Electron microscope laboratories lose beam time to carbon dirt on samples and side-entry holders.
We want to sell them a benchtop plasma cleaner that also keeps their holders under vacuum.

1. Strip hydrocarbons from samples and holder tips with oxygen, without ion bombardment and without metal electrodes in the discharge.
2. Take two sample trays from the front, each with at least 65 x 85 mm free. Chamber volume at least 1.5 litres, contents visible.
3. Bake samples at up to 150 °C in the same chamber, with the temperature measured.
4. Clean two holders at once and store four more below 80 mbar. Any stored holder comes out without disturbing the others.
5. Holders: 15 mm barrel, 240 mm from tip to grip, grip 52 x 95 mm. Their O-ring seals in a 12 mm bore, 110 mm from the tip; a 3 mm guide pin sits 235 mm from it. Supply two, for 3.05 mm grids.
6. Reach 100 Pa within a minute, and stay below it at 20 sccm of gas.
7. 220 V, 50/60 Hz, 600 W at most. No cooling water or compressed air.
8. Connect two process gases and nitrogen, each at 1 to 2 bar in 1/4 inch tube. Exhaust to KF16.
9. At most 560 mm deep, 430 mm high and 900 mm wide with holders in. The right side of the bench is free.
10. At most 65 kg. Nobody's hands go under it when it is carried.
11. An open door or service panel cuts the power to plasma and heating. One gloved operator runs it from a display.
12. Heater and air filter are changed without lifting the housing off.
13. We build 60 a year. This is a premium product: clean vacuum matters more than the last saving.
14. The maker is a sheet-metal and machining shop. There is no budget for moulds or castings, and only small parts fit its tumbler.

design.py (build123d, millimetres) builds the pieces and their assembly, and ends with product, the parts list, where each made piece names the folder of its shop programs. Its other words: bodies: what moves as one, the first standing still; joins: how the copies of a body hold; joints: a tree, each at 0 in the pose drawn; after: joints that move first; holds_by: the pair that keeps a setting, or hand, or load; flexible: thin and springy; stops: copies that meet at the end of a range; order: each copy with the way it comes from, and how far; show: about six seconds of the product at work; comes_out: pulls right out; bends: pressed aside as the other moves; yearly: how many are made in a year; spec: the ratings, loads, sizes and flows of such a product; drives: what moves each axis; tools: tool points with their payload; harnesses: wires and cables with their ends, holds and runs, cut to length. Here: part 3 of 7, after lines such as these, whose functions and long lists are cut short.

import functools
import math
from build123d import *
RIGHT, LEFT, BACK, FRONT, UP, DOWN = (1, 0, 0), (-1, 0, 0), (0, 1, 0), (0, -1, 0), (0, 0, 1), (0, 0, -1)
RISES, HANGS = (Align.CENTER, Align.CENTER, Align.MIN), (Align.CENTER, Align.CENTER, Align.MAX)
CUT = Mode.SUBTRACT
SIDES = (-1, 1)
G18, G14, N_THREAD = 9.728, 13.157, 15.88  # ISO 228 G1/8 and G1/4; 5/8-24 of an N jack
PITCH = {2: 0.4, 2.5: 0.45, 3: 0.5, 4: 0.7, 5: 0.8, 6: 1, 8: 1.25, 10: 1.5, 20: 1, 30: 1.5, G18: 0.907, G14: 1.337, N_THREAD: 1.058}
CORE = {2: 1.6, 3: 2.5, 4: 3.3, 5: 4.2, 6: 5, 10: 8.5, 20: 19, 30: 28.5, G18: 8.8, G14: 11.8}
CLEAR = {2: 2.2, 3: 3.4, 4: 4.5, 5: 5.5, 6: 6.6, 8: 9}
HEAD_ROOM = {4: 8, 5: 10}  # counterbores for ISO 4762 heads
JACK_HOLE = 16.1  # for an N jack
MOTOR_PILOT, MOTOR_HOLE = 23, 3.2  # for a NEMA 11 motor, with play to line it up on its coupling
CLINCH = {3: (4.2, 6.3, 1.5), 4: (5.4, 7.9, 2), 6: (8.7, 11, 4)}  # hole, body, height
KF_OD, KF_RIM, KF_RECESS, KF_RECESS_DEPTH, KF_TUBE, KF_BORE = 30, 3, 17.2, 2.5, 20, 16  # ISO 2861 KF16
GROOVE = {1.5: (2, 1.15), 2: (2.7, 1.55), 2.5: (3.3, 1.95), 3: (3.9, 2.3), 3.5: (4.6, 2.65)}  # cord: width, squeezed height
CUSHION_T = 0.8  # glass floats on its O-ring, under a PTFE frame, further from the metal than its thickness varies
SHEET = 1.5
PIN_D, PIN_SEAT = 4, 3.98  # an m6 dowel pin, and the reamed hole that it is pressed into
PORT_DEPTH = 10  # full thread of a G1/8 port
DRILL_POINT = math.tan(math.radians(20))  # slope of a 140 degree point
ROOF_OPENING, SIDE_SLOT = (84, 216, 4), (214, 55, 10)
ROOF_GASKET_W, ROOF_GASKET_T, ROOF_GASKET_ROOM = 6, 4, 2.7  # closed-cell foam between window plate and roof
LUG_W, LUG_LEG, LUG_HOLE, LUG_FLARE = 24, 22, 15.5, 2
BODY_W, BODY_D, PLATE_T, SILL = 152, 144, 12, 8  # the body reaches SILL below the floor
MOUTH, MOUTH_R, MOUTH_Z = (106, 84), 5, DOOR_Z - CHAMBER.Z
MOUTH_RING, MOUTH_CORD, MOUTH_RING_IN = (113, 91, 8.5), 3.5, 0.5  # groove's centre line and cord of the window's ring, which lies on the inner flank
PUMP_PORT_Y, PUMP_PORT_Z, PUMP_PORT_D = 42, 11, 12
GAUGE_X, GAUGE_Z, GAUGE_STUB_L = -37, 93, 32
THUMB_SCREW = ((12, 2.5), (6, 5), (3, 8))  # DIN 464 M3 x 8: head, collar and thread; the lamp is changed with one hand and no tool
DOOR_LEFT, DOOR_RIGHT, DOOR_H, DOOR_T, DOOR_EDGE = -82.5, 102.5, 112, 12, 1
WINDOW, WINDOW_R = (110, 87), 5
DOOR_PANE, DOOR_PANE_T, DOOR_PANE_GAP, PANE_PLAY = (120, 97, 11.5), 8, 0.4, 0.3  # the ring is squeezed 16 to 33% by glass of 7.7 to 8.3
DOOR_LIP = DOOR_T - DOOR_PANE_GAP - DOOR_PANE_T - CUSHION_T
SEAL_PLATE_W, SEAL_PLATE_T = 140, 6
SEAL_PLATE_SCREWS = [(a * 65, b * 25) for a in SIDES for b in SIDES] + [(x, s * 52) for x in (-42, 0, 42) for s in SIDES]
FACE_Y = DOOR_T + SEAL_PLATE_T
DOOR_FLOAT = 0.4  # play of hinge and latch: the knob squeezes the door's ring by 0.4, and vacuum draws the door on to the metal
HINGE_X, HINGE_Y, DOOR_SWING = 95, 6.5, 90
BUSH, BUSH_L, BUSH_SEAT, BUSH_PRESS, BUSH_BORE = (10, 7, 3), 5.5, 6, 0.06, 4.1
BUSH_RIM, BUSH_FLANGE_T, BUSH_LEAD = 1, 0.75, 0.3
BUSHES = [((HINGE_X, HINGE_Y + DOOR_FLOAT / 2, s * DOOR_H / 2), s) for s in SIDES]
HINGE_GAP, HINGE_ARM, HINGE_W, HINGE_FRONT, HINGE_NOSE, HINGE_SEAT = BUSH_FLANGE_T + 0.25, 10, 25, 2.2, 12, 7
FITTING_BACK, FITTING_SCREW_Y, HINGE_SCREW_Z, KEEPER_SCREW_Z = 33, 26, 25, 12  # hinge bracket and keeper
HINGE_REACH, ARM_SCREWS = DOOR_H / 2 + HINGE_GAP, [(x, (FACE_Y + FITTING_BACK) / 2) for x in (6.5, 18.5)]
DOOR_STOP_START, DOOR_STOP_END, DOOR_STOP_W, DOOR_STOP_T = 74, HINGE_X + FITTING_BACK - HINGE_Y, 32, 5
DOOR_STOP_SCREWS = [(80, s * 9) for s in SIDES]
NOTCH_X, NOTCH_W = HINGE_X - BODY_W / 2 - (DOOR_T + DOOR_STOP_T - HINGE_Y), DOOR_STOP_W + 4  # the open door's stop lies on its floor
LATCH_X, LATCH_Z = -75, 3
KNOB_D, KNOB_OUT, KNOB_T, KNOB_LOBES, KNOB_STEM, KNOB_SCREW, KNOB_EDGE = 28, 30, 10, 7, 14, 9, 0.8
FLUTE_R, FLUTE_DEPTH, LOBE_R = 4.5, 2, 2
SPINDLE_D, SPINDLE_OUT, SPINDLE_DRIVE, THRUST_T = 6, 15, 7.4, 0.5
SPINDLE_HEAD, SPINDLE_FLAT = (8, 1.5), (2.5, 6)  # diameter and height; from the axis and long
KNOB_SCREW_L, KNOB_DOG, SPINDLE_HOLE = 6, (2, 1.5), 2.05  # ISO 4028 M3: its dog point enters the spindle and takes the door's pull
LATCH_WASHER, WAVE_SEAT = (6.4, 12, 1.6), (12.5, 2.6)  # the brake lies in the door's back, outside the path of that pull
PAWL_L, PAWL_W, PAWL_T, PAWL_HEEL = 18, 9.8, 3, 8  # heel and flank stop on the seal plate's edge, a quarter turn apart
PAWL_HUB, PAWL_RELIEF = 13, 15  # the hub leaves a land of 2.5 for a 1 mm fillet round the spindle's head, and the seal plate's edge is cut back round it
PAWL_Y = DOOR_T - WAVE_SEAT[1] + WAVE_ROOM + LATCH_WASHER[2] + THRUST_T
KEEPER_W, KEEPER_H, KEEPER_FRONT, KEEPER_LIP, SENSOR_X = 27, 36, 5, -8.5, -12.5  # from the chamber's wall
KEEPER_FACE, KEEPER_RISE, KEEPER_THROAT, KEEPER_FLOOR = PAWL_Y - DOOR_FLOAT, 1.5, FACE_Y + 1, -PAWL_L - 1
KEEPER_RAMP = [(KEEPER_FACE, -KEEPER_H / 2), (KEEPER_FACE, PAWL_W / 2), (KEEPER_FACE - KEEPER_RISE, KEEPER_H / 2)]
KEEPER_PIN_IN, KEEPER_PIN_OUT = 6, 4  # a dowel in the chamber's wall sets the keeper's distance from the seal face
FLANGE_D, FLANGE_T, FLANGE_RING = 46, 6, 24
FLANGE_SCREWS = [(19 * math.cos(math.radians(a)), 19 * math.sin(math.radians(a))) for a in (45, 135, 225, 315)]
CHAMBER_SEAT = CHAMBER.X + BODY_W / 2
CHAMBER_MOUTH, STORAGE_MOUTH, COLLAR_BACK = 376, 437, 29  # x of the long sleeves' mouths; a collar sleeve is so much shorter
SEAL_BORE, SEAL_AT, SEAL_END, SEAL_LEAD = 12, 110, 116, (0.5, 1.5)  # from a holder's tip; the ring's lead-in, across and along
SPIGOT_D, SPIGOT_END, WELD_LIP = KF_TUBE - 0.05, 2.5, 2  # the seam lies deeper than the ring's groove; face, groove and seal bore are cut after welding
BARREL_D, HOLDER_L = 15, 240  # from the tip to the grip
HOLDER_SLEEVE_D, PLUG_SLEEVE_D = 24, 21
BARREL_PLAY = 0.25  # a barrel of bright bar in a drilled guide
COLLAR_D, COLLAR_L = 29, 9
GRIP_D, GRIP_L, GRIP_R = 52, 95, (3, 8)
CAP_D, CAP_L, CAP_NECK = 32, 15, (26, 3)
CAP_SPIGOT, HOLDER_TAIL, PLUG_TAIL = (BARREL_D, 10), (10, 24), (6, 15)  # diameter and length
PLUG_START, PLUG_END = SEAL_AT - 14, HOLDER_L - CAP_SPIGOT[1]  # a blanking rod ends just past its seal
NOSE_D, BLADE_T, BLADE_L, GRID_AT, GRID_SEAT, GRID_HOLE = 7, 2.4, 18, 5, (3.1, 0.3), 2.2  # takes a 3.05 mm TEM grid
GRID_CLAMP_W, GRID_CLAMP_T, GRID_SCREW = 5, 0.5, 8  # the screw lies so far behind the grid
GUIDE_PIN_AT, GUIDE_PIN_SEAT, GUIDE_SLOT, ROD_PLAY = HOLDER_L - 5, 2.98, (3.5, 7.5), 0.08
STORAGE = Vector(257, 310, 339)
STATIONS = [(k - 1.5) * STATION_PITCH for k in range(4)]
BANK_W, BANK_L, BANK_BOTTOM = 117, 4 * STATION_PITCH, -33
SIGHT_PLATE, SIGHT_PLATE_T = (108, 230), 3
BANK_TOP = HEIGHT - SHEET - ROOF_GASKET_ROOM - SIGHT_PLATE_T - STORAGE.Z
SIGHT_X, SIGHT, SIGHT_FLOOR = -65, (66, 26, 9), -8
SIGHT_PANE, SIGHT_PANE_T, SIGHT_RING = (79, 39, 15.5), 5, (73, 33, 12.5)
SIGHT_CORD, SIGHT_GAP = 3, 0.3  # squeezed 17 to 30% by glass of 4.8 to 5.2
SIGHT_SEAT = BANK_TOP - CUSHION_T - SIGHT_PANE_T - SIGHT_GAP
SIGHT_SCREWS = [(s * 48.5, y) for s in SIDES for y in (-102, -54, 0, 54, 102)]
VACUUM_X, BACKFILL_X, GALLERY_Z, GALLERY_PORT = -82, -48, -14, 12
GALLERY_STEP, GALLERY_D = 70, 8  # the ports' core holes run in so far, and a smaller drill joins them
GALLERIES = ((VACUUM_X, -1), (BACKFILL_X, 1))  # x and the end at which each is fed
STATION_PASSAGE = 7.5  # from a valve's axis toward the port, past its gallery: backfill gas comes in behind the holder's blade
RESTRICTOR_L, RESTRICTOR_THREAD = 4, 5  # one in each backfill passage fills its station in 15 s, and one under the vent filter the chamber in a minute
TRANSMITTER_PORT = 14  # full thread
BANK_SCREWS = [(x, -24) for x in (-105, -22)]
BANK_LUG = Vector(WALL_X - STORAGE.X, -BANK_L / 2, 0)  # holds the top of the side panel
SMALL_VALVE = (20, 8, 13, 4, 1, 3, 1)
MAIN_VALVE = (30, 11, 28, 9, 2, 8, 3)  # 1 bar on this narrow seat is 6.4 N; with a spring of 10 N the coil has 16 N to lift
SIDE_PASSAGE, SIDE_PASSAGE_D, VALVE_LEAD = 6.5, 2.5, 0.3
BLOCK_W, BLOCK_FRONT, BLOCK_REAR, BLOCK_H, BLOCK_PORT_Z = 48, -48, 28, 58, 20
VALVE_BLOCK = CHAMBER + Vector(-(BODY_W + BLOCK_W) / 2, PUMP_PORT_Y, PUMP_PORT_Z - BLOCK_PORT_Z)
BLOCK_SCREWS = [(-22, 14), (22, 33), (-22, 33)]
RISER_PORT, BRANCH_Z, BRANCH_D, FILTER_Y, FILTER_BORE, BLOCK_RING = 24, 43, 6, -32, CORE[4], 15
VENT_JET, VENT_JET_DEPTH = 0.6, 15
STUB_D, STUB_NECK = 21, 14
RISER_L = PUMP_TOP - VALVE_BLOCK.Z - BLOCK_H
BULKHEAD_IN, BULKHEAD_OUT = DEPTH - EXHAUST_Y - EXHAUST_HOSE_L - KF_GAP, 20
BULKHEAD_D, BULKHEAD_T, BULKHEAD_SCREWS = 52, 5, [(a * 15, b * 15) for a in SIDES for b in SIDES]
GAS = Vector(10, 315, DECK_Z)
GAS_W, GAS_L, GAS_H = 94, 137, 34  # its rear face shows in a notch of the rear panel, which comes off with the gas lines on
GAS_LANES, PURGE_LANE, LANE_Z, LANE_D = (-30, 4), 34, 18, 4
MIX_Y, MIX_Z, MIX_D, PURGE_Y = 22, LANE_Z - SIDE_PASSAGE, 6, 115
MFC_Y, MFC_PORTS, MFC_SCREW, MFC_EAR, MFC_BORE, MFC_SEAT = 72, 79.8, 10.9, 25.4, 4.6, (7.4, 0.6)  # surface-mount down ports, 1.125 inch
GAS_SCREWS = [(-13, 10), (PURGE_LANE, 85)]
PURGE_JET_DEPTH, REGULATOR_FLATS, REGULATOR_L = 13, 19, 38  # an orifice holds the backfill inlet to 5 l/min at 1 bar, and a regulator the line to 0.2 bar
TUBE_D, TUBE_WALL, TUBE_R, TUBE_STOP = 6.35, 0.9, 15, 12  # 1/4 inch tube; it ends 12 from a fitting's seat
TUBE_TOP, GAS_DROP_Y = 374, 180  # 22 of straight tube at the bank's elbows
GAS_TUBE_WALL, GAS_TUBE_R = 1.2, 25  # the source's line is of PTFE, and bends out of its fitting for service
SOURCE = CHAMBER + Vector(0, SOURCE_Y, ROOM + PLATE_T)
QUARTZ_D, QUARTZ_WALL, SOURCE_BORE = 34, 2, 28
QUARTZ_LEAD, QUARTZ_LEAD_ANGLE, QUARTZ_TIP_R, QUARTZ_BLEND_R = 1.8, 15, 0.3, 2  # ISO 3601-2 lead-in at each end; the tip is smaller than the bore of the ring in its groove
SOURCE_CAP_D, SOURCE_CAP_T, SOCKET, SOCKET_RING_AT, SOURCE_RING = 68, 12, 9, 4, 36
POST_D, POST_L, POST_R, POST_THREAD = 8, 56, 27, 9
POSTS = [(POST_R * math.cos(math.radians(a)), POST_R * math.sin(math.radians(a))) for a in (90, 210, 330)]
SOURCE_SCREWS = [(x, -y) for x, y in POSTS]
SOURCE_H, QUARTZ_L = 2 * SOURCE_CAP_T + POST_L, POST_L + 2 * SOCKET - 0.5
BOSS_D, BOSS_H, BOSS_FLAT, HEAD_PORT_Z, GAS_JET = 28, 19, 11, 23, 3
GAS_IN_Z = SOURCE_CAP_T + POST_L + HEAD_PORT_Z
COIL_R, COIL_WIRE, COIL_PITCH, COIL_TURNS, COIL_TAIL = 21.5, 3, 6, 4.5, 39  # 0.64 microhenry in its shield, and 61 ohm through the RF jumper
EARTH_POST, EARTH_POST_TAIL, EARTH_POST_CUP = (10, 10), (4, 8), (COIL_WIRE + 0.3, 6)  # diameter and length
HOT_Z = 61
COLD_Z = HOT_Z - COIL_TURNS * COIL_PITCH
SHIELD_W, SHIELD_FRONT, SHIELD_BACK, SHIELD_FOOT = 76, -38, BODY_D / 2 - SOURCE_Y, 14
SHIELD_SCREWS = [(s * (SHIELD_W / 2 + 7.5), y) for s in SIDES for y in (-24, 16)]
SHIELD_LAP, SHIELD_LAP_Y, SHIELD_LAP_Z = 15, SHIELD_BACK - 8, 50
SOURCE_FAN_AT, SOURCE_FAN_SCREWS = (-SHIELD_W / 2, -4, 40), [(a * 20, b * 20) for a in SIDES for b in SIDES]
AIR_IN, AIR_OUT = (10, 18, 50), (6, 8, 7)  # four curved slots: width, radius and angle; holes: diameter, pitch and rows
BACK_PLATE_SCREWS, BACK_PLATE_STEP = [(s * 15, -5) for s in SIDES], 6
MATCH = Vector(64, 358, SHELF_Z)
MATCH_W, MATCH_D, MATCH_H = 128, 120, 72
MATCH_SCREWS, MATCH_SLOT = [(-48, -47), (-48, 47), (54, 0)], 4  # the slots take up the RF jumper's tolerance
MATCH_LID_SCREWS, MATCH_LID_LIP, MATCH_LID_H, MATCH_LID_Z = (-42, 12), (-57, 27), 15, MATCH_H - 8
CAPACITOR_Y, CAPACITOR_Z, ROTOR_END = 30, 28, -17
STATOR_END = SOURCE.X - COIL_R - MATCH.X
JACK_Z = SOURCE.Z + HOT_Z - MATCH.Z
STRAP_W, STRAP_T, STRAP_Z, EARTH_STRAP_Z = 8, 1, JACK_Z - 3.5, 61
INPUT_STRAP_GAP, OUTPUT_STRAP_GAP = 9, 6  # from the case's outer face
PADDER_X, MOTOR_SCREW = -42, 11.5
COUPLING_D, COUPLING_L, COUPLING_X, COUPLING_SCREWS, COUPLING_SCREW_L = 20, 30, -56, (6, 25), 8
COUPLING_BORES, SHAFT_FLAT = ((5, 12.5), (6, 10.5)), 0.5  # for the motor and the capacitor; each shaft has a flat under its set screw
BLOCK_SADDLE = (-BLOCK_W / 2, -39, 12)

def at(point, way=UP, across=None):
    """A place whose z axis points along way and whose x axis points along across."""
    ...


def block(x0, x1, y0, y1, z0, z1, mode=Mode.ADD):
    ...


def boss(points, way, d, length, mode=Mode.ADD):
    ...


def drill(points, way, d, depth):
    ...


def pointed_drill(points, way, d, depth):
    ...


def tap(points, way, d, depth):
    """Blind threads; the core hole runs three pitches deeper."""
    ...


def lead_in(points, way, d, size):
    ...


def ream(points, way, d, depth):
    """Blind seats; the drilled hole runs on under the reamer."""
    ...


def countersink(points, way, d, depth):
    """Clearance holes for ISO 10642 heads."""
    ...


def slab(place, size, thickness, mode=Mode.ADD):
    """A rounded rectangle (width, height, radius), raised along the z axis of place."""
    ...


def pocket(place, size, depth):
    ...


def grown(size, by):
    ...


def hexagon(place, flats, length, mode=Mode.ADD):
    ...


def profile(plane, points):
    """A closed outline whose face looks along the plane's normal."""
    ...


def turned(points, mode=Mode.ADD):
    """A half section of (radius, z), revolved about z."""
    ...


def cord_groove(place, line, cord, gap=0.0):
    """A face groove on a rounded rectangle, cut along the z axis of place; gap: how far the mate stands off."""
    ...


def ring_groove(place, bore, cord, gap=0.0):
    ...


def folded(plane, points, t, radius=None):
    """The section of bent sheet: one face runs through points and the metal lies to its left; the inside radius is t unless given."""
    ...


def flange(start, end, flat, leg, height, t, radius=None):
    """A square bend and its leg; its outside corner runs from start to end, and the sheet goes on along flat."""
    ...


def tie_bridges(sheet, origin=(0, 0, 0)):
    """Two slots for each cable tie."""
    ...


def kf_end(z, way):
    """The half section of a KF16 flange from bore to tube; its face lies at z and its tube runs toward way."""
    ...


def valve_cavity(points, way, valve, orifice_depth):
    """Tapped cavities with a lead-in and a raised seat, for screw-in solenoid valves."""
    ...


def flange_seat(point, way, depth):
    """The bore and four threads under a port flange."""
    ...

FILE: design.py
# ---- Door and latch

def make_door():
    with BuildPart() as door:
        block(DOOR_LEFT, DOOR_RIGHT, 0, DOOR_T, -DOOR_H / 2, DOOR_H / 2)
        chamfer(door.edges().group_by(Axis.Y)[0], DOOR_EDGE)
        pocket(at((0, 0, 0), BACK), (*WINDOW, WINDOW_R), DOOR_T)
        pocket(at((0, DOOR_LIP, 0), BACK), grown(DOOR_PANE, PANE_PLAY), DOOR_T)
        tap([(x, DOOR_T, z) for x, z in SEAL_PLATE_SCREWS + DOOR_STOP_SCREWS], FRONT, 3, 7)
        drill([(LATCH_X, 0, LATCH_Z)], BACK, SPINDLE_D, DOOR_T)
        drill([(LATCH_X, DOOR_T, LATCH_Z)], FRONT, *WAVE_SEAT)
        for place, s in BUSHES:
            pocket(at(place, (0, 0, -s)), BUSH, BUSH_SEAT)
    return door.part


def make_door_stop():
    """A tail on the door's back, which swings into the hinge bracket's notch."""
    with BuildPart() as stop:
        slab(at(((DOOR_STOP_START + DOOR_STOP_END) / 2, 0, 0), BACK), (DOOR_STOP_END - DOOR_STOP_START, DOOR_STOP_W, 3), DOOR_STOP_T)
        countersink([(x, DOOR_STOP_T, z) for x, z in DOOR_STOP_SCREWS], FRONT, 3, DOOR_STOP_T)
    return stop.part


def make_door_seal_plate():
    """The pane seals on its front face, the chamber's ring on its back."""
    with BuildPart() as plate:
        slab(at((0, 0, 0), BACK), (SEAL_PLATE_W, DOOR_H, 3), SEAL_PLATE_T)
        pocket(at((0, 0, 0), BACK), (*MOUTH, MOUTH_R), SEAL_PLATE_T)
        drill([(LATCH_X, 0, LATCH_Z)], BACK, PAWL_RELIEF, SEAL_PLATE_T)
        cord_groove(at((0, 0, 0), BACK), MOUTH_RING, MOUTH_CORD, DOOR_PANE_GAP)
        countersink([(x, SEAL_PLATE_T, z) for x, z in SEAL_PLATE_SCREWS], FRONT, 3, SEAL_PLATE_T)
    return plate.part


def make_door_window():
    with BuildPart() as pane:
        slab(Pos(), DOOR_PANE, DOOR_PANE_T)
    return pane.part


def make_door_cushion():
    with BuildPart() as cushion:
        slab(Pos(), DOOR_PANE, CUSHION_T)
        pocket(Pos(), grown((*WINDOW, WINDOW_R), 0.5), CUSHION_T)
    return cushion.part


def make_hinge_bracket():
    """About its face on the chamber's wall."""
    screws = [(HINGE_W, FITTING_SCREW_Y, s * HINGE_SCREW_Z) for s in SIDES]
    with BuildPart() as bracket:
        block(0, HINGE_W, FACE_Y, FITTING_BACK, -HINGE_REACH, HINGE_REACH)
        block(NOTCH_X, HINGE_W, FACE_Y, FITTING_BACK, -NOTCH_W / 2, NOTCH_W / 2, CUT)
        drill(screws, LEFT, CLEAR[5], HINGE_W)
        drill(screws, LEFT, HEAD_ROOM[5], HINGE_W - HINGE_SEAT)
        for s in SIDES:
            tap([(*p, s * HINGE_REACH) for p in ARM_SCREWS], (0, 0, -s), 4, 12)
    return bracket.part


def make_hinge_arm():
    """While vacuum holds the door flat on the chamber, it is drawn forward against its bush and screwed tight."""
    with BuildPart() as arm:
        with BuildSketch() as outline:
            Polygon((HINGE_W, HINGE_FRONT), (HINGE_W, FITTING_BACK), (0, FITTING_BACK), (0, FACE_Y), (HINGE_W - HINGE_NOSE, HINGE_FRONT), align=None)
            fillet(outline.vertices(), 3)
        extrude(amount=HINGE_ARM)
        drill([(HINGE_X - BODY_W / 2, HINGE_Y, 0)], UP, PIN_SEAT, HINGE_ARM)
        drill([(*p, 0) for p in ARM_SCREWS], UP, CLEAR[4], HINGE_ARM)
    return arm.part


def make_hinge_bush():
    """Its oblong shank keeps the slotted bore square to the seal, and the hinge arm keeps it in."""
    with BuildPart() as bush:
        slab(at((0, 0, 0), DOWN), grown(BUSH, BUSH_PRESS / 2), BUSH_L)
        chamfer(bush.edges().group_by(Axis.Z)[0], BUSH_LEAD)
        slab(Pos(), grown(BUSH, BUSH_RIM), BUSH_FLANGE_T)
        with BuildSketch():
            SlotCenterToCenter(DOOR_FLOAT, BUSH_BORE, rotation=90)
        extrude(amount=BUSH_L, both=True, mode=CUT)
    return bush.part


def make_latch_keeper():
    """About its face on the chamber's wall; the pawl comes down a ramp behind its lip."""
    top = KEEPER_H / 2
    screws = [(-KEEPER_W, FITTING_SCREW_Y, s * KEEPER_SCREW_Z) for s in SIDES]
    with BuildPart() as keeper:
        block(-KEEPER_W, 0, KEEPER_FRONT, FITTING_BACK, -top, top)
        block(KEEPER_LIP, 0, 0, KEEPER_THROAT, -top, top, CUT)
        extrude(profile(Plane.YZ, [*KEEPER_RAMP, (KEEPER_THROAT, top), (KEEPER_THROAT, -top)]), amount=KEEPER_FLOOR, mode=CUT)
        drill([(SENSOR_X, FITTING_BACK, 0)], FRONT, 8, FITTING_BACK - FACE_Y)  # M8x1
        ream([(0, FITTING_SCREW_Y, 0)], LEFT, PIN_D, KEEPER_PIN_OUT + 0.5)
        drill(screws, RIGHT, CLEAR[4], KEEPER_W)
    return keeper.part


def make_latch_spindle():
    """z = 0 is the door's front face and z points into the machine."""
    r, head, (head_d, head_h), (flat, flat_l) = (SPINDLE_D - 0.06) / 2, PAWL_Y + PAWL_T, SPINDLE_HEAD, SPINDLE_FLAT
    with BuildPart() as spindle:
        turned([(0, -SPINDLE_OUT), (r - 0.5, -SPINDLE_OUT), (r, 0.5 - SPINDLE_OUT), (r, PAWL_Y + 0.2), (SPINDLE_DRIVE / 2, PAWL_Y + 0.2),
                (SPINDLE_DRIVE / 2, head), (head_d / 2, head), (head_d / 2, head + head_h), (0, head + head_h)])
        for s in SIDES:
            block(-5, 5, s * SPINDLE_D / 2, s * 5, PAWL_Y, head, CUT)  # flats that drive the pawl
        block(-5, 5, flat, 5, -KNOB_SCREW - flat_l / 2, -KNOB_SCREW + flat_l / 2, CUT)  # flat for the knob's set screw
        drill([(0, flat, -KNOB_SCREW)], FRONT, SPINDLE_HOLE, SPINDLE_D)
    return spindle.part


def make_latch_pawl():
    with BuildPart() as pawl:
        with BuildSketch() as outline:
            Circle(PAWL_HUB / 2)
            Rectangle(PAWL_L, PAWL_W, align=(Align.MAX, Align.CENTER))
            fillet(outline.vertices().group_by(Axis.X)[0], 2)
            Rectangle(PAWL_W, PAWL_HEEL, align=(Align.CENTER, Align.MIN))
            fillet([outline.vertices().sort_by_distance((a * PAWL_W / 2, b * PAWL_W / 2))[0] for a, b in ((-1, -1), (-1, 1), (1, 1))], 3)
        extrude(amount=PAWL_T)
        with BuildSketch():
            Circle(SPINDLE_DRIVE / 2 + 0.05)
            Rectangle(PAWL_W, SPINDLE_D + 0.1, mode=Mode.INTERSECT)
        extrude(amount=PAWL_T, mode=CUT)
    return pawl.part


def make_latch_knob():
    """z = 0 is the door's front face and z points to the user."""
    with BuildPart() as knob:
        with BuildSketch(Plane.XY.offset(KNOB_OUT - KNOB_T)) as star:
            Circle(KNOB_D / 2)
            with PolarLocations(KNOB_D / 2 - FLUTE_DEPTH + FLUTE_R, KNOB_LOBES, 180 / KNOB_LOBES):
                Circle(FLUTE_R, mode=CUT)
            fillet([v for v in star.vertices() if abs(math.hypot(v.X, v.Y) - KNOB_D / 2) < 0.01 and abs(v.Y) > 0.01], LOBE_R)
        extrude(amount=KNOB_T)
        chamfer(knob.edges().group_by(Axis.Z)[-1], KNOB_EDGE)
        boss([(0, 0, THRUST_T)], UP, KNOB_STEM, KNOB_OUT - KNOB_T)
        ream([(0, 0, 0)], UP, SPINDLE_D, SPINDLE_OUT + 2)
        drill([(0, 0, KNOB_SCREW)], FRONT, 3, KNOB_STEM)
    return knob.part


# ---- Ports, holders and blanking rods

def make_port_flange():
    with BuildPart() as ring:
        Cylinder(FLANGE_D / 2, FLANGE_T, align=RISES)
        chamfer(ring.edges().group_by(Axis.Z)[-1], 0.5)
        Hole(KF_TUBE / 2)
        lead_in([(0, 0, FLANGE_T)], DOWN, KF_TUBE, 0.3)
        ring_groove(Pos(), FLANGE_RING, 2)
        drill([(*p, 0) for p in FLANGE_SCREWS], UP, CLEAR[4], FLANGE_T)
    return ring.part


def seal_step(length):
    """Where the seal bore of a sleeve begins, from its flange."""
    return length - HOLDER_L + SEAL_END


def sleeve_inside(length):
    """From the mouth to the flange: guide bore, the drill's cone, the ring's lead-in, seal bore, weld lip and spigot."""
    guide, seal, step = (BARREL_D + BARREL_PLAY) / 2, SEAL_BORE / 2, seal_step(length)
    lead, mouth = seal + SEAL_LEAD[0], step + SEAL_LEAD[1]
    return [(guide + 0.8, length), (guide, length - 2), (guide, mouth + (guide - lead) * DRILL_POINT), (lead, mouth), (seal, step),
            (seal, SPIGOT_END + WELD_LIP), (KF_BORE / 2, SPIGOT_END + WELD_LIP), (KF_BORE / 2, SPIGOT_END), (SPIGOT_D / 2, SPIGOT_END), (SPIGOT_D / 2, FLANGE_T)]


def pin_slot(length):
    """In the underside of the mouth, for the holder's pin."""
    with BuildSketch(Plane.XZ) as slot:
        with Locations((0, length)):
            SlotOverall(2 * GUIDE_SLOT[1], GUIDE_SLOT[0], rotation=90)
    extrude(slot.sketch, amount=COLLAR_D / 2, mode=CUT)


def holder_sleeve(length):
    r = HOLDER_SLEEVE_D / 2
    with BuildPart() as sleeve:
        turned([*sleeve_inside(length), (r, FLANGE_T), (r, length - 0.5), (r - 0.5, length)])
        pin_slot(length)
    return sleeve.part


def collar_sleeve(length):
    r, collar = PLUG_SLEEVE_D / 2, COLLAR_D / 2
    with BuildPart() as sleeve:
        turned([*sleeve_inside(length), (r, FLANGE_T), (r, length - COLLAR_L), (collar - 0.5, length - COLLAR_L),
                (collar, length - COLLAR_L + 0.5), (collar, length - 0.5), (collar - 0.5, length)])
        pin_slot(length)
    return sleeve.part


def make_chamber_holder_sleeve():
    return holder_sleeve(CHAMBER_MOUTH - CHAMBER_SEAT)


def make_storage_holder_sleeve():
    return holder_sleeve(STORAGE_MOUTH - STORAGE.X)


def make_chamber_collar_sleeve():
    return collar_sleeve(CHAMBER_MOUTH - COLLAR_BACK - CHAMBER_SEAT)


def make_storage_collar_sleeve():
    return collar_sleeve(STORAGE_MOUTH - COLLAR_BACK - STORAGE.X)


def rod_outline(barrel, length, tail):
    """From the seal on: land with its groove, barrel, relief and the threaded tail."""
    land, root, (thread, thread_l) = (SEAL_BORE - ROD_PLAY) / 2, SEAL_BORE / 2 - GROOVE[1.5][1], tail
    a, b, relief = SEAL_AT - GROOVE[1.5][0] / 2, SEAL_AT + GROOVE[1.5][0] / 2, thread / 2 - 0.7 * PITCH[thread]
    neck = length + 2 * PITCH[thread]
    return [(land, SEAL_AT - 6), (land, a), (root, a), (root, b), (land, b), (land, SEAL_END + 2), (barrel / 2, SEAL_END + 5), (barrel / 2, length),
            (relief, length), (relief, neck), (thread / 2, neck), (thread / 2, length + thread_l - 1), (thread / 2 - 1, length + thread_l), (0, length + thread_l)]


def tail_room(tail):
    return tail[1] + 2 * PITCH[tail[0]]


def make_holder_rod():
    with BuildPart() as rod:
        turned([(0, 0), (NOSE_D / 2 - 0.5, 0), (NOSE_D / 2, 0.5), (NOSE_D / 2, PLUG_START), *rod_outline(BARREL_D, HOLDER_L, HOLDER_TAIL)])
        for s in SIDES:
            block(-NOSE_D, NOSE_D, s * BLADE_T / 2, s * NOSE_D, 0, BLADE_L, CUT)
        drill([(0, BLADE_T / 2, GRID_AT)], FRONT, *GRID_SEAT)
        drill([(0, BLADE_T / 2, GRID_AT)], FRONT, GRID_HOLE, BLADE_T)
        drill([(0, BLADE_T / 2, GRID_AT + GRID_SCREW)], FRONT, 2, BLADE_T)
        ream([(0, -BARREL_D / 2, GUIDE_PIN_AT)], BACK, GUIDE_PIN_SEAT, 7)
    return rod.part


def make_grid_clamp():
    """Keeps the grid in its seat by the rim; it swings aside when its screw is eased."""
    with BuildPart() as clamp:
        with BuildSketch():
            SlotCenterPoint((GRID_SCREW / 2, 0), (GRID_SCREW, 0), GRID_CLAMP_W)
        extrude(amount=GRID_CLAMP_T)
        drill([(0, 0, 0)], UP, GRID_HOLE, GRID_CLAMP_T)
        drill([(GRID_SCREW, 0, 0)], UP, CLEAR[2], GRID_CLAMP_T)
    return clamp.part


def make_holder_grip():
    with BuildPart() as grip:
        Cylinder(GRIP_D / 2, GRIP_L, align=RISES)
        fillet(grip.edges().group_by(Axis.Z)[-1], GRIP_R[1])
        fillet(grip.edges().group_by(Axis.Z)[0], GRIP_R[0])
        tap([(0, 0, 0)], UP, HOLDER_TAIL[0], tail_room(HOLDER_TAIL))
    return grip.part


def make_blanking_rod():
    """z = 0 is where a holder's tip would be."""
    with BuildPart() as rod:
        turned([(0, PLUG_START), (NOSE_D / 2, PLUG_START), *rod_outline(BARREL_D, PLUG_END, PLUG_TAIL)])
    return rod.part


def make_blanking_cap():
    with BuildPart() as cap:
        boss([(0, 0, CAP_NECK[1])], UP, CAP_D, CAP_L - CAP_NECK[1])
        fillet(cap.edges().filter_by(GeomType.CIRCLE), 1)
        boss([(0, 0, 0)], UP, *CAP_NECK)
        boss([(0, 0, 0)], DOWN, *CAP_SPIGOT)
        chamfer(cap.edges().group_by(Axis.Z)[0], 0.5)
        tap([(0, 0, -CAP_SPIGOT[1])], UP, PLUG_TAIL[0], tail_room(PLUG_TAIL))
    return cap.part

# ---- Storage bank

def backfill_seats():
    """Where the backfill passages leave their valves' cavities."""
    return [(BACKFILL_X + STATION_PASSAGE, y, BANK_BOTTOM + SMALL_VALVE[2]) for y in STATIONS]


def make_storage_block():
    end = BANK_L / 2
    with BuildPart() as bank:
        block(-BANK_W, 0, -end, end, BANK_BOTTOM, BANK_TOP)
        for y in STATIONS:
            pocket(Pos(SIGHT_X, y, SIGHT_FLOOR), SIGHT, BANK_TOP - SIGHT_FLOOR)
            pocket(Pos(SIGHT_X, y, SIGHT_SEAT), grown(SIGHT_PANE, PANE_PLAY), BANK_TOP - SIGHT_SEAT)
            cord_groove(at((SIGHT_X, y, SIGHT_SEAT), DOWN), SIGHT_RING, SIGHT_CORD, SIGHT_GAP)
            flange_seat((0, y, 0), LEFT, -SIGHT_X)
        drill([(-BANK_W, y, 0) for y in STATIONS], RIGHT, G14, TRANSMITTER_PORT)
        drill([(-BANK_W, y, 0) for y in STATIONS], RIGHT, CORE[G14], BANK_W + SIGHT_X)
        tap([(SIGHT_X + x, y, BANK_TOP) for x, y in SIGHT_SCREWS], DOWN, 3, 8)
        # Each gallery runs right through, so that it can be rinsed, and has a valve to every station
        for x, _ in GALLERIES:
            valve_cavity([(x, y, BANK_BOTTOM) for y in STATIONS], UP, SMALL_VALVE, GALLERY_Z - BANK_BOTTOM)
            drill([(x + STATION_PASSAGE, y, BANK_BOTTOM) for y in STATIONS], UP, SIDE_PASSAGE_D, SIGHT_FLOOR - BANK_BOTTOM)
            drill([(x, -end, GALLERY_Z)], BACK, GALLERY_D, BANK_L)
        drill(backfill_seats(), UP, 3, RESTRICTOR_THREAD)
        for s in SIDES:
            ports = [(x, s * end, GALLERY_Z) for x, _ in GALLERIES]
            pointed_drill(ports, (0, -s, 0), CORE[G18], GALLERY_STEP)
            drill(ports, (0, -s, 0), G18, GALLERY_PORT)
            tap([(x, s * end, z) for x, z in BANK_SCREWS], (0, -s, 0), 4, 8)
        tap([BANK_LUG - (LUG_HOLE, 0, 0)], BACK, 4, 8)
    return bank.part


def make_window_plate():
    with BuildPart() as plate:
        slab(Pos(), (*SIGHT_PLATE, 3), SIGHT_PLATE_T)
        for y in STATIONS:
            pocket(Pos(0, y), SIGHT, SIGHT_PLATE_T)
        countersink([(*p, SIGHT_PLATE_T) for p in SIGHT_SCREWS], DOWN, 3, SIGHT_PLATE_T)
    return plate.part


def make_roof_gasket():
    """Keeps what is spilt on the top in the well over the sight glasses."""
    with BuildPart() as gasket:
        slab(Pos(), grown(ROOF_OPENING, ROOF_GASKET_W), ROOF_GASKET_T)
        pocket(Pos(), ROOF_OPENING, ROOF_GASKET_T)
        drill([(*p, 0) for p in SIGHT_SCREWS], UP, 6, ROOF_GASKET_T)  # frees the heads of the plate's screws
    return gasket.part


def make_storage_window():
    with BuildPart() as pane:
        slab(Pos(), SIGHT_PANE, SIGHT_PANE_T)
    return pane.part


def make_storage_cushion():
    with BuildPart() as cushion:
        slab(Pos(), SIGHT_PANE, CUSHION_T)
        pocket(Pos(), grown(SIGHT, 0.5), CUSHION_T)
    return cushion.part


# ---- Vacuum and gas lines

def make_valve_block():
    side = BLOCK_W / 2
    with BuildPart() as body:
        block(-side, side, BLOCK_FRONT, BLOCK_REAR, 0, BLOCK_H)
        # Chamber to cavity, over the seat and up the riser; the storage branch leaves above the seat
        drill([(side, 0, BLOCK_PORT_Z)], LEFT, PUMP_PORT_D, side)
        valve_cavity([(0, 0, 0)], UP, MAIN_VALVE, BLOCK_H)
        ring_groove(at((side, 0, BLOCK_PORT_Z), LEFT), BLOCK_RING, 2)
        flange_seat((0, 0, BLOCK_H), DOWN, RISER_PORT)
        drill([(0, BLOCK_REAR, BRANCH_Z)], FRONT, BRANCH_D, BLOCK_REAR)
        tap([(0, BLOCK_REAR, BRANCH_Z)], FRONT, G18, PORT_DEPTH)
        # Vent: filter, restrictor, side passage, seat, cavity
        valve_cavity([(0, BLOCK_FRONT, BLOCK_PORT_Z)], BACK, SMALL_VALVE, -BLOCK_FRONT - 10)
        drill([(0, BLOCK_FRONT, BLOCK_PORT_Z + SIDE_PASSAGE)], BACK, SIDE_PASSAGE_D, FILTER_Y - BLOCK_FRONT)
        drill([(0, FILTER_Y, BLOCK_H)], DOWN, FILTER_BORE, BLOCK_H - BLOCK_PORT_Z - SIDE_PASSAGE + 1.5)
        tap([(0, FILTER_Y, BLOCK_H)], DOWN, G18, PORT_DEPTH)
        drill([(0, FILTER_Y, BLOCK_H)], DOWN, 4, VENT_JET_DEPTH + RESTRICTOR_THREAD)
        drill([(-side, y, z) for y, z in BLOCK_SCREWS], RIGHT, CLEAR[4], BLOCK_W)
        tap([BLOCK_SADDLE], RIGHT, 3, 6)
    return body.part


def kf_stub(length):
    """A KF16 flange, its tube, and the spigot that is welded into a port flange."""
    neck = length - STUB_NECK
    with BuildPart() as stub:
        turned([*kf_end(length, -1), (KF_TUBE / 2, neck), (STUB_D / 2, neck), (STUB_D / 2, FLANGE_T), (SPIGOT_D / 2, FLANGE_T), (SPIGOT_D / 2, SPIGOT_END), (KF_BORE / 2, SPIGOT_END)])
    return stub.part


def make_foreline_riser():
    return kf_stub(RISER_L)


def make_gauge_stub():
    return kf_stub(GAUGE_STUB_L)


def make_exhaust_bulkhead():
    with BuildPart() as bulkhead:
        turned([*kf_end(BULKHEAD_OUT, -1), (KF_TUBE / 2, 0), (BULKHEAD_D / 2, 0), (BULKHEAD_D / 2, -BULKHEAD_T), (KF_TUBE / 2, -BULKHEAD_T), *kf_end(-BULKHEAD_IN, 1)[::-1]])
        drill([(*p, 0) for p in BULKHEAD_SCREWS], DOWN, 4, BULKHEAD_T)
    return bulkhead.part


def mfc_ports():
    return [(x, MFC_Y + s * MFC_PORTS / 2) for x in GAS_LANES for s in SIDES]


def make_gas_block():
    with BuildPart() as body:
        block(-GAS_W / 2, GAS_W / 2, 0, GAS_L, 0, GAS_H)
        # Each feed: rear inlet, flow controller, seat, side passage, mixing gallery, front outlet
        inlets = [(x, GAS_L, LANE_Z) for x in (*GAS_LANES, PURGE_LANE)]
        tap(inlets, FRONT, G18, PORT_DEPTH)
        drill(inlets[:-1], FRONT, LANE_D, GAS_L - MFC_Y - MFC_PORTS / 2)
        drill([(*p, GAS_H) for p in mfc_ports()], DOWN, MFC_BORE, GAS_H - LANE_Z + LANE_D)
        drill([(*p, GAS_H) for p in mfc_ports()], DOWN, *MFC_SEAT)
        tap([(x + s * MFC_SCREW, y, GAS_H) for x, y in mfc_ports() for s in SIDES], DOWN, 4, 11)
        valve_cavity([(x, 0, LANE_Z) for x in GAS_LANES], BACK, SMALL_VALVE, MFC_Y - MFC_PORTS / 2)
        drill([(x, 0, MIX_Z) for x in GAS_LANES], BACK, SIDE_PASSAGE_D, MIX_Y)
        drill([(GAS_W / 2, MIX_Y, MIX_Z)], LEFT, MIX_D, GAS_W / 2 - GAS_LANES[0] + 3)
        tap([(GAS_W / 2, MIX_Y, MIX_Z)], LEFT, G18, PORT_DEPTH)
        drill([(PURGE_LANE, 0, MIX_Z)], BACK, LANE_D, MIX_Y)
        tap([(PURGE_LANE, 0, MIX_Z)], BACK, G18, PORT_DEPTH)
        # Backfill gas: rear inlet, restrictor, top outlet
        drill(inlets[-1:], FRONT, CORE[4], GAS_L - PURGE_Y)
        drill(inlets[-1:], FRONT, 4, PURGE_JET_DEPTH + RESTRICTOR_THREAD)
        tap([(PURGE_LANE, PURGE_Y, GAS_H)], DOWN, G18, PORT_DEPTH)
        drill([(PURGE_LANE, PURGE_Y, GAS_H)], DOWN, MFC_BORE, GAS_H - LANE_Z + LANE_D)
        drill([(*p, 0) for p in GAS_SCREWS], UP, CLEAR[4], GAS_H)
    return body.part


def tube_paths():
    """Corner points of the three bent tubes."""
    source, mixed = SOURCE + (0, BOSS_FLAT + TUBE_STOP, GAS_IN_Z), GAS + (PURGE_LANE, -TUBE_STOP, MIX_Z)
    branch, purge = VALVE_BLOCK + (0, BLOCK_REAR + TUBE_STOP, BRANCH_Z + TUBE_STOP), GAS + (PURGE_LANE, PURGE_Y, GAS_H + REGULATOR_L + TUBE_STOP)
    vacuum, backfill = [STORAGE + (x, s * (BANK_L / 2 + TUBE_STOP), GALLERY_Z + TUBE_STOP) for x, s in GALLERIES]

    def arch(a, b):
        return [a, Vector(a.X, a.Y, TUBE_TOP), Vector(b.X, b.Y, TUBE_TOP), b]

    gas = [source, Vector(source.X, GAS_DROP_Y, source.Z), Vector(source.X, GAS_DROP_Y, mixed.Z), Vector(mixed.X, GAS_DROP_Y, mixed.Z), mixed]
    return {"gas": gas, "storage": arch(branch, vacuum), "backfill": arch(purge, backfill)}


def bent_tube(name, wall=TUBE_WALL, radius=TUBE_R):
    points = [p - tube_paths()[name][0] for p in tube_paths()[name]]
    with BuildPart() as tube:
        with BuildLine():
            FilletPolyline(*points, radius=radius)
        with BuildSketch(Plane((0, 0, 0), z_dir=points[1])):
            Circle(TUBE_D / 2)
            Circle(TUBE_D / 2 - wall, mode=CUT)
        sweep()
    return tube.part


def make_gas_tube():
    return bent_tube("gas", GAS_TUBE_WALL, GAS_TUBE_R)


def make_storage_tube():
    return bent_tube("storage")


def make_backfill_tube():
    return bent_tube("backfill")


# ---- Plasma source

def source_cap():
    """A disc with the quartz tube's socket and ring groove; the socket opens at z = 0 and the disc lies above."""
    socket, groove, (width, height) = QUARTZ_D / 2 + 0.2, QUARTZ_D / 2, GROOVE[2]
    a, b = SOCKET_RING_AT - width / 2, SOCKET_RING_AT + width / 2
    Cylinder(SOURCE_CAP_D / 2, SOURCE_CAP_T, align=RISES)
    turned([(0, 0), (socket + 0.5, 0), (socket, 1), (socket, a), (groove + height, a), (groove + height, b), (socket, b), (socket, SOCKET), (0, SOCKET)], CUT)
    countersink([(*p, SOURCE_CAP_T) for p in POSTS], DOWN, 3, SOURCE_CAP_T)


def make_source_base():
    with BuildPart() as base:
        source_cap()
        Hole(SOURCE_BORE / 2)
        ring_groove(at((0, 0, SOURCE_CAP_T), DOWN), SOURCE_RING, 2)
        drill([(*p, 0) for p in SOURCE_SCREWS], UP, CLEAR[4], SOURCE_CAP_T)
        drill([(*p, 0) for p in SOURCE_SCREWS], UP, HEAD_ROOM[4], SOURCE_CAP_T - FLANGE_T)
    return base.part


def make_source_head():
    with BuildPart() as head:
        source_cap()
        boss([(0, 0, SOURCE_CAP_T)], UP, BOSS_D, BOSS_H)
        block(-BOSS_D / 2, BOSS_D / 2, BOSS_FLAT, BOSS_D, SOURCE_CAP_T, SOURCE_CAP_T + BOSS_H, CUT)
        tap([(0, BOSS_FLAT, HEAD_PORT_Z)], FRONT, G18, PORT_DEPTH)
        drill([(0, 0, 0)], UP, GAS_JET, HEAD_PORT_Z)
        tap([(*p, SOURCE_CAP_T) for p in SOURCE_SCREWS], DOWN, 3, 6)  # the shield is screwed down on the head, as its RF return
    return head.part


def make_source_tube():
    """Both ends are ground alike, so that it enters the rings of base and head either way up."""
    r = QUARTZ_D / 2
    tip = r - QUARTZ_LEAD * math.tan(math.radians(QUARTZ_LEAD_ANGLE))
    with BuildPart() as tube:
        turned([(0, 0), (tip, 0), (r, QUARTZ_LEAD), (r, QUARTZ_L - QUARTZ_LEAD), (tip, QUARTZ_L), (0, QUARTZ_L)])
        fillet(tube.edges().filter_by(GeomType.CIRCLE).group_by(SortBy.RADIUS)[-1], QUARTZ_BLEND_R)
        fillet(tube.edges().filter_by(GeomType.CIRCLE).group_by(SortBy.RADIUS)[0], QUARTZ_TIP_R)
        Hole(r - QUARTZ_WALL)
    return tube.part


def make_coil_post():
    with BuildPart() as post:
        Cylinder(POST_D / 2, POST_L, align=RISES)
        tap([(0, 0, 0)], UP, 3, POST_THREAD)
        tap([(0, 0, POST_L)], DOWN, 3, POST_THREAD)
    return post.part


def make_rf_coil():
    top = COIL_TURNS * COIL_PITCH
    with BuildPart() as coil:
        with BuildLine():
            lead = Line((COIL_R, COIL_TAIL, 0), (COIL_R, 0, 0))
            Helix(COIL_PITCH, top, COIL_R, lefthand=True)
            Line((-COIL_R, 0, top), (-COIL_R, COIL_TAIL, top))
        with BuildSketch(Plane(lead @ 0, z_dir=lead % 0)):
            Circle(COIL_WIRE / 2)
        sweep()
    return coil.part


def make_coil_earth_post():
    """The coil's cold end is soldered into its tip."""
    (body, high), (d, length) = EARTH_POST, EARTH_POST_TAIL
    relief, neck = d / 2 - 0.7 * PITCH[d], -2 * PITCH[d]
    with BuildPart() as post:
        turned([(0, -length), (d / 2 - 0.5, -length), (d / 2, 0.5 - length), (d / 2, neck), (relief, neck), (relief, 0), (body / 2, 0), (body / 2, high), (0, high)])
        drill([(0, 0, high)], DOWN, *EARTH_POST_CUP)
    return post.part


def make_source_shield():
    side, top, bend = SHIELD_W / 2, SOURCE_H + SHEET, 2 * SHEET
    foot = side - SHEET + SHIELD_FOOT
    hat = [(-foot, 0), (SHEET - side, 0), (SHEET - side, top - SHEET), (side - SHEET, top - SHEET), (side - SHEET, 0), (foot, 0)]
    with BuildPart() as shield:
        extrude(folded(Plane.XZ.offset(-SHIELD_FRONT - bend), hat, SHEET), amount=SHIELD_FRONT + bend - SHIELD_BACK + 2)
        flange((bend - side, SHIELD_FRONT, top), (side - bend, SHIELD_FRONT, top), BACK, DOWN, top - 0.3, SHEET)
        block(-side, side, SHIELD_FRONT, SHIELD_FRONT + SHEET, 0.3, top - bend - 1)
        for s in SIDES:
            block(s * side, s * (side - SHEET), SHIELD_FRONT + SHEET + 0.4, 0, bend + 1, top - bend - 1)  # the walls close the corners
        block(-foot, foot, SHIELD_BACK - SHIELD_LAP, SHIELD_BACK, 0, bend + 1, CUT)  # passes the back plate's laps
        drill([(0, 0, top)], DOWN, BOSS_D + 1, SHEET)
        drill([(*p, top) for p in SOURCE_SCREWS], DOWN, CLEAR[3], SHEET)
        drill([(*p, 0) for p in SHIELD_SCREWS], UP, CLEAR[3], SHEET)
        drill([(-side, SHIELD_LAP_Y, SHIELD_LAP_Z)], RIGHT, CLINCH[3][0], SHIELD_W)
        # The fan blows in on the left, across tube and coil, and out on the right
        fan_side = Plane(at(SOURCE_FAN_AT, RIGHT))
        with BuildSketch(fan_side):
            width, radius, angle = AIR_IN
            for middle in (45, 135, 225, 315):
                with BuildLine(mode=Mode.PRIVATE):
                    arc = CenterArc((0, 0), radius, middle - angle / 2, angle)
                SlotArc(arc, width)
            with Locations(*SOURCE_FAN_SCREWS):
                Circle(CLINCH[4][0] / 2)
        with BuildSketch(fan_side.offset(SHIELD_W - SHEET)):
            d, pitch, rows = AIR_OUT
            with GridLocations(pitch, pitch, rows, rows):
                Circle(d / 2)
        extrude(amount=SHEET, mode=CUT)
    return shield.part


def make_source_back_plate():
    """About the middle of its inner face, level with the lid's top."""
    side, top = SHIELD_W / 2 + SHEET, SOURCE_H + SHEET
    with BuildPart() as plate:
        block(2 * SHEET - side, side - 2 * SHEET, 0, SHEET, BACK_PLATE_STEP, top)
        block(BACK_PLATE_STEP - side, side - BACK_PLATE_STEP, 0, SHEET, 1 - PLATE_T, BACK_PLATE_STEP)
        for s in SIDES:
            flange((s * side, SHEET, BACK_PLATE_STEP), (s * side, SHEET, top), (-s, 0, 0), FRONT, SHIELD_LAP, SHEET)
        drill([(-side, SHIELD_LAP_Y - SHIELD_BACK, SHIELD_LAP_Z)], RIGHT, CLEAR[3], 2 * side)
        drill([(x, 0, z) for x, z in BACK_PLATE_SCREWS], BACK, CLEAR[3], SHEET)
        drill([(-COIL_R, 0, HOT_Z)], BACK, JACK_HOLE, SHEET)
        drill([(COIL_R, 0, COLD_Z)], BACK, CLEAR[4], SHEET)
    return plate.part


# ---- Matching network: an L of a shunt and a series capacitor

def motor_screws():
    return [(s * CAPACITOR_Y + a * MOTOR_SCREW, CAPACITOR_Z + b * MOTOR_SCREW) for s in SIDES for a in SIDES for b in SIDES]


def capacitor_posts():
    """Where the capacitors are screwed down, with a terminal above each place."""
    return [(x, s * CAPACITOR_Y) for s in SIDES for x in (ROTOR_END, STATOR_END)] + [(PADDER_X, 0)]


def make_match_case():
    x, y, bend = MATCH_W / 2, MATCH_D / 2, 2 * SHEET
    with BuildPart() as case:
        block(bend - x, x - bend, bend - y, y - bend, 0, SHEET)
        for s in SIDES:
            flange((s * x, bend - y, 0), (s * x, y - bend, 0), (-s, 0, 0), UP, MATCH_H, SHEET)
            flange((bend - x, s * y, 0), (x - bend, s * y, 0), (0, -s, 0), UP, MATCH_H, SHEET)
            block(s * x, s * (x - SHEET), SHEET + 0.3 - y, y - SHEET - 0.3, bend + 1, MATCH_H)  # the walls close the corners
            block(SHEET - x, x - SHEET, s * y, s * (y - SHEET), bend + 1, MATCH_H)
        block(MATCH_LID_LIP[0] - 1, MATCH_LID_LIP[1] + 1, -y, y, MATCH_H - SHEET, MATCH_H, CUT)  # clears the lid's bends
        with BuildSketch():
            with Locations(*MATCH_SCREWS):
                SlotCenterToCenter(MATCH_SLOT, CLEAR[4], rotation=90)
        extrude(amount=SHEET, mode=CUT)
        drill([(*p, 0) for p in capacitor_posts()], UP, CLEAR[3], SHEET)
        drill([(-x, s * CAPACITOR_Y, CAPACITOR_Z) for s in SIDES], RIGHT, MOTOR_PILOT, SHEET)
        drill([(-x, *p) for p in motor_screws()], RIGHT, MOTOR_HOLE, SHEET)
        drill([(-x, 0, JACK_Z)], RIGHT, JACK_HOLE, SHEET)
        drill([(STATOR_END, -y, JACK_Z)], BACK, JACK_HOLE, SHEET)
        drill([(STATOR_END, y, EARTH_STRAP_Z)], FRONT, CLEAR[3], SHEET)
        drill([(sx, -y, MATCH_LID_Z) for sx in MATCH_LID_SCREWS], BACK, CLINCH[3][0], MATCH_D)
    return case.part


def make_match_lid():
    y, (a, b) = MATCH_D / 2 + SHEET, MATCH_LID_LIP
    with BuildPart() as lid:
        Box(MATCH_W, MATCH_D, SHEET, align=RISES)
        for s in SIDES:
            block(a - 2, b + 2, s * (y - 3 * SHEET), s * y, 0, SHEET, CUT)  # bend reliefs
            block(a, b, 0, s * (y - 2 * SHEET), 0, SHEET)
            flange((a, s * y, SHEET), (b, s * y, SHEET), (0, -s, 0), DOWN, MATCH_LID_H, SHEET)
        drill([(x, -y, MATCH_LID_Z - MATCH_H) for x in MATCH_LID_SCREWS], BACK, CLEAR[3], 2 * y)
        tie_bridges("Match lid", MATCH + (0, 0, MATCH_H))
    return lid.part


def make_capacitor_coupling():
    with BuildPart() as coupling:
        Cylinder(COUPLING_D / 2, COUPLING_L, align=RISES)
        chamfer(coupling.edges().filter_by(GeomType.CIRCLE), 0.5)
        ream([(0, 0, 0)], UP, *COUPLING_BORES[0])
        ream([(0, 0, COUPLING_L)], DOWN, *COUPLING_BORES[1])
        drill([(0, 0, z) for z in COUPLING_SCREWS], BACK, 3, COUPLING_D)
    return coupling.part


def make_input_strap():
    """Joins the detector to the fixed capacitor and both rotors."""
    with BuildPart() as strap:
        slab(Pos(), (STRAP_W, 2 * CAPACITOR_Y + STRAP_W, 2), STRAP_T)
        block(INPUT_STRAP_GAP - MATCH_W / 2 - ROTOR_END, 0, -STRAP_W / 2, STRAP_W / 2, 0, STRAP_T)
        drill([(0, -CAPACITOR_Y, 0), (0, CAPACITOR_Y, 0), (PADDER_X - ROTOR_END, 0, 0)], UP, CLEAR[3], STRAP_T)
    return strap.part


def make_output_strap():
    reach = MATCH_D / 2 - CAPACITOR_Y - OUTPUT_STRAP_GAP
    with BuildPart() as strap:
        slab(Pos(0, (STRAP_W / 2 - reach) / 2), (STRAP_W, reach + STRAP_W / 2, 2), STRAP_T)
        drill([(0, 0, 0)], UP, CLEAR[3], STRAP_T)
    return strap.part


def make_earth_strap():
    reach, screw = MATCH_D / 2 - SHEET - CAPACITOR_Y, EARTH_STRAP_Z - STRAP_Z
    with BuildPart() as strap:
        extrude(folded(Plane.YZ, [(-STRAP_W / 2, 0), (reach, 0), (reach, screw + 5)], STRAP_T), amount=STRAP_W / 2, both=True)
        drill([(0, 0, 0)], UP, CLEAR[3], STRAP_T)
        drill([(0, reach, screw)], FRONT, CLEAR[3], STRAP_T)
    return strap.part


# ---- Standard parts

HEADS = {"ISO4762": {2: (3.8, 2, 1.5), 2.5: (4.5, 2.5, 2), 3: (5.5, 3, 2.5), 4: (7, 4, 3), 5: (8.5, 5, 4), 6: (10, 6, 5)},
         "ISO7380": {3: (5.7, 1.65, 2), 4: (7.6, 2.2, 2.5), 6: (10.5, 3.3, 4)}, "ISO10642": {3: (6.72, 1.86, 2)}, "ISO4026": {3: (3, 0, 1.5), 4: (4, 0, 2)}}  # head, height, key
NUTS = {3: (5.5, 2.4), 4: (7, 3.2), 6: (10, 5.2)}  # ISO 4032: flats, height


@functools.cache
def make_screw(name, vented=False):
    standard, size = name.split(" M")
    d, length = map(float, size.split("x"))
    head, high, key = HEADS[standard][d]
    r, lead = d / 2, 0.12 * d
    top = high if standard in ("ISO4762", "ISO7380") else 0
    crown = {"ISO4762": [(r, 0), (head / 2, 0), (head / 2, 0.9 * high), (head / 2 - 0.1 * high, high)],
             "ISO7380": [(r, 0), (head / 2, 0), (head / 2, 0.15 * high), (0.455 * head, 0.4 * high), (0.35 * head, 0.75 * high), (0.22 * head, high)],
             "ISO10642": [(r, -high), (head / 2, 0)], "ISO4026": [(r, 0)]}[standard]
    with BuildPart() as screw:
        turned([(0, -length), (r - lead, -length), (r, lead - length), *crown, (0, top)])
        hexagon(at((0, 0, top), DOWN), key, 0.55 * top or 0.45 * d, CUT)
        if vented:
            Hole(0.4)
    return screw.part


def make_dog_screw():
    (dog, long), length = KNOB_DOG, KNOB_SCREW_L
    with BuildPart() as screw:
        turned([(0, -length), (dog / 2, -length), (dog / 2, long - length), (1.5, long - length), (1.5, 0), (0, 0)])
        hexagon(at((0, 0, 0), DOWN), 1.5, 2, CUT)
    return screw.part


def make_shoulder_screw(head, shoulder, tail):
    """The shoulder stands on z = 0."""
    slot = round(head[0] / 16, 1)
    with BuildPart() as screw:
        boss([(0, 0, shoulder[1])], UP, *head)
        chamfer(screw.edges().filter_by(GeomType.CIRCLE), 0.3)
        boss([(0, 0, 0)], UP, *shoulder)
        boss([(0, 0, 0)], DOWN, *tail)
        block(-slot, slot, -head[0], head[0], shoulder[1] + head[1] / 2, shoulder[1] + head[1], CUT)
    return screw.part


def make_thumb_screw():
    """Its knurl is drawn smooth."""
    head, collar, tail = THUMB_SCREW
    with BuildPart() as screw:
        boss([(0, 0, collar[1])], UP, *head)
        chamfer(screw.edges().filter_by(GeomType.CIRCLE), 0.3)
        boss([(0, 0, 0)], UP, *collar)
        boss([(0, 0, 0)], DOWN, *tail)
    return screw.part


def make_nut(d, flats=None, high=None):
    flats, high = (flats, high) if flats else NUTS[d]
    with BuildPart() as nut:
        hexagon(Pos(), flats, high)
        turned([(d / 2, 0), (flats / 2, 0), (0.6 * flats, 0.06 * flats), (0.6 * flats, high - 0.06 * flats), (flats / 2, high), (d / 2, high)], Mode.INTERSECT)
    return nut.part


def make_lock_nut(d):
    """With a nylon insert in its collar."""
    flats, high = NUTS[d]
    with BuildPart() as nut:
        turned([(d / 2, high), (0.47 * flats, high), (0.47 * flats, high + 1.2), (0.4 * flats, high + 1.8), (d / 2, high + 1.8)])
        add(make_nut(d))
    return nut.part


def make_flange_lock_nut():
    with BuildPart() as nut:
        turned([(3, 0), (7.1, 0), (7.1, 1.1), (5, 2), (3, 2)])
        add(Pos(0, 0, 2) * make_lock_nut(6))
    return nut.part


def make_earth_nut():
    with BuildPart() as nut:
        Cylinder(3.6, 0.5, align=RISES)
        with PolarLocations(3.6, 10):
            Box(1.6, 1.1, 0.5, align=RISES)
        add(Pos(0, 0, 0.5) * make_nut(4))
        Hole(2)
    return nut.part


def make_clinch_nut(d):
    hole, body, high = CLINCH[d]
    with BuildPart() as nut:
        turned([(d / 2, -0.9), (hole / 2, -0.9), (hole / 2, 0), (body / 2, 0), (body / 2, high), (d / 2, high)])
    return nut.part


def make_ring(bore, outside, high):
    """Washers, standoffs and port seals."""
    with BuildPart() as ring:
        Cylinder(outside / 2, high, align=RISES)
        Hole(bore / 2)
    return ring.part
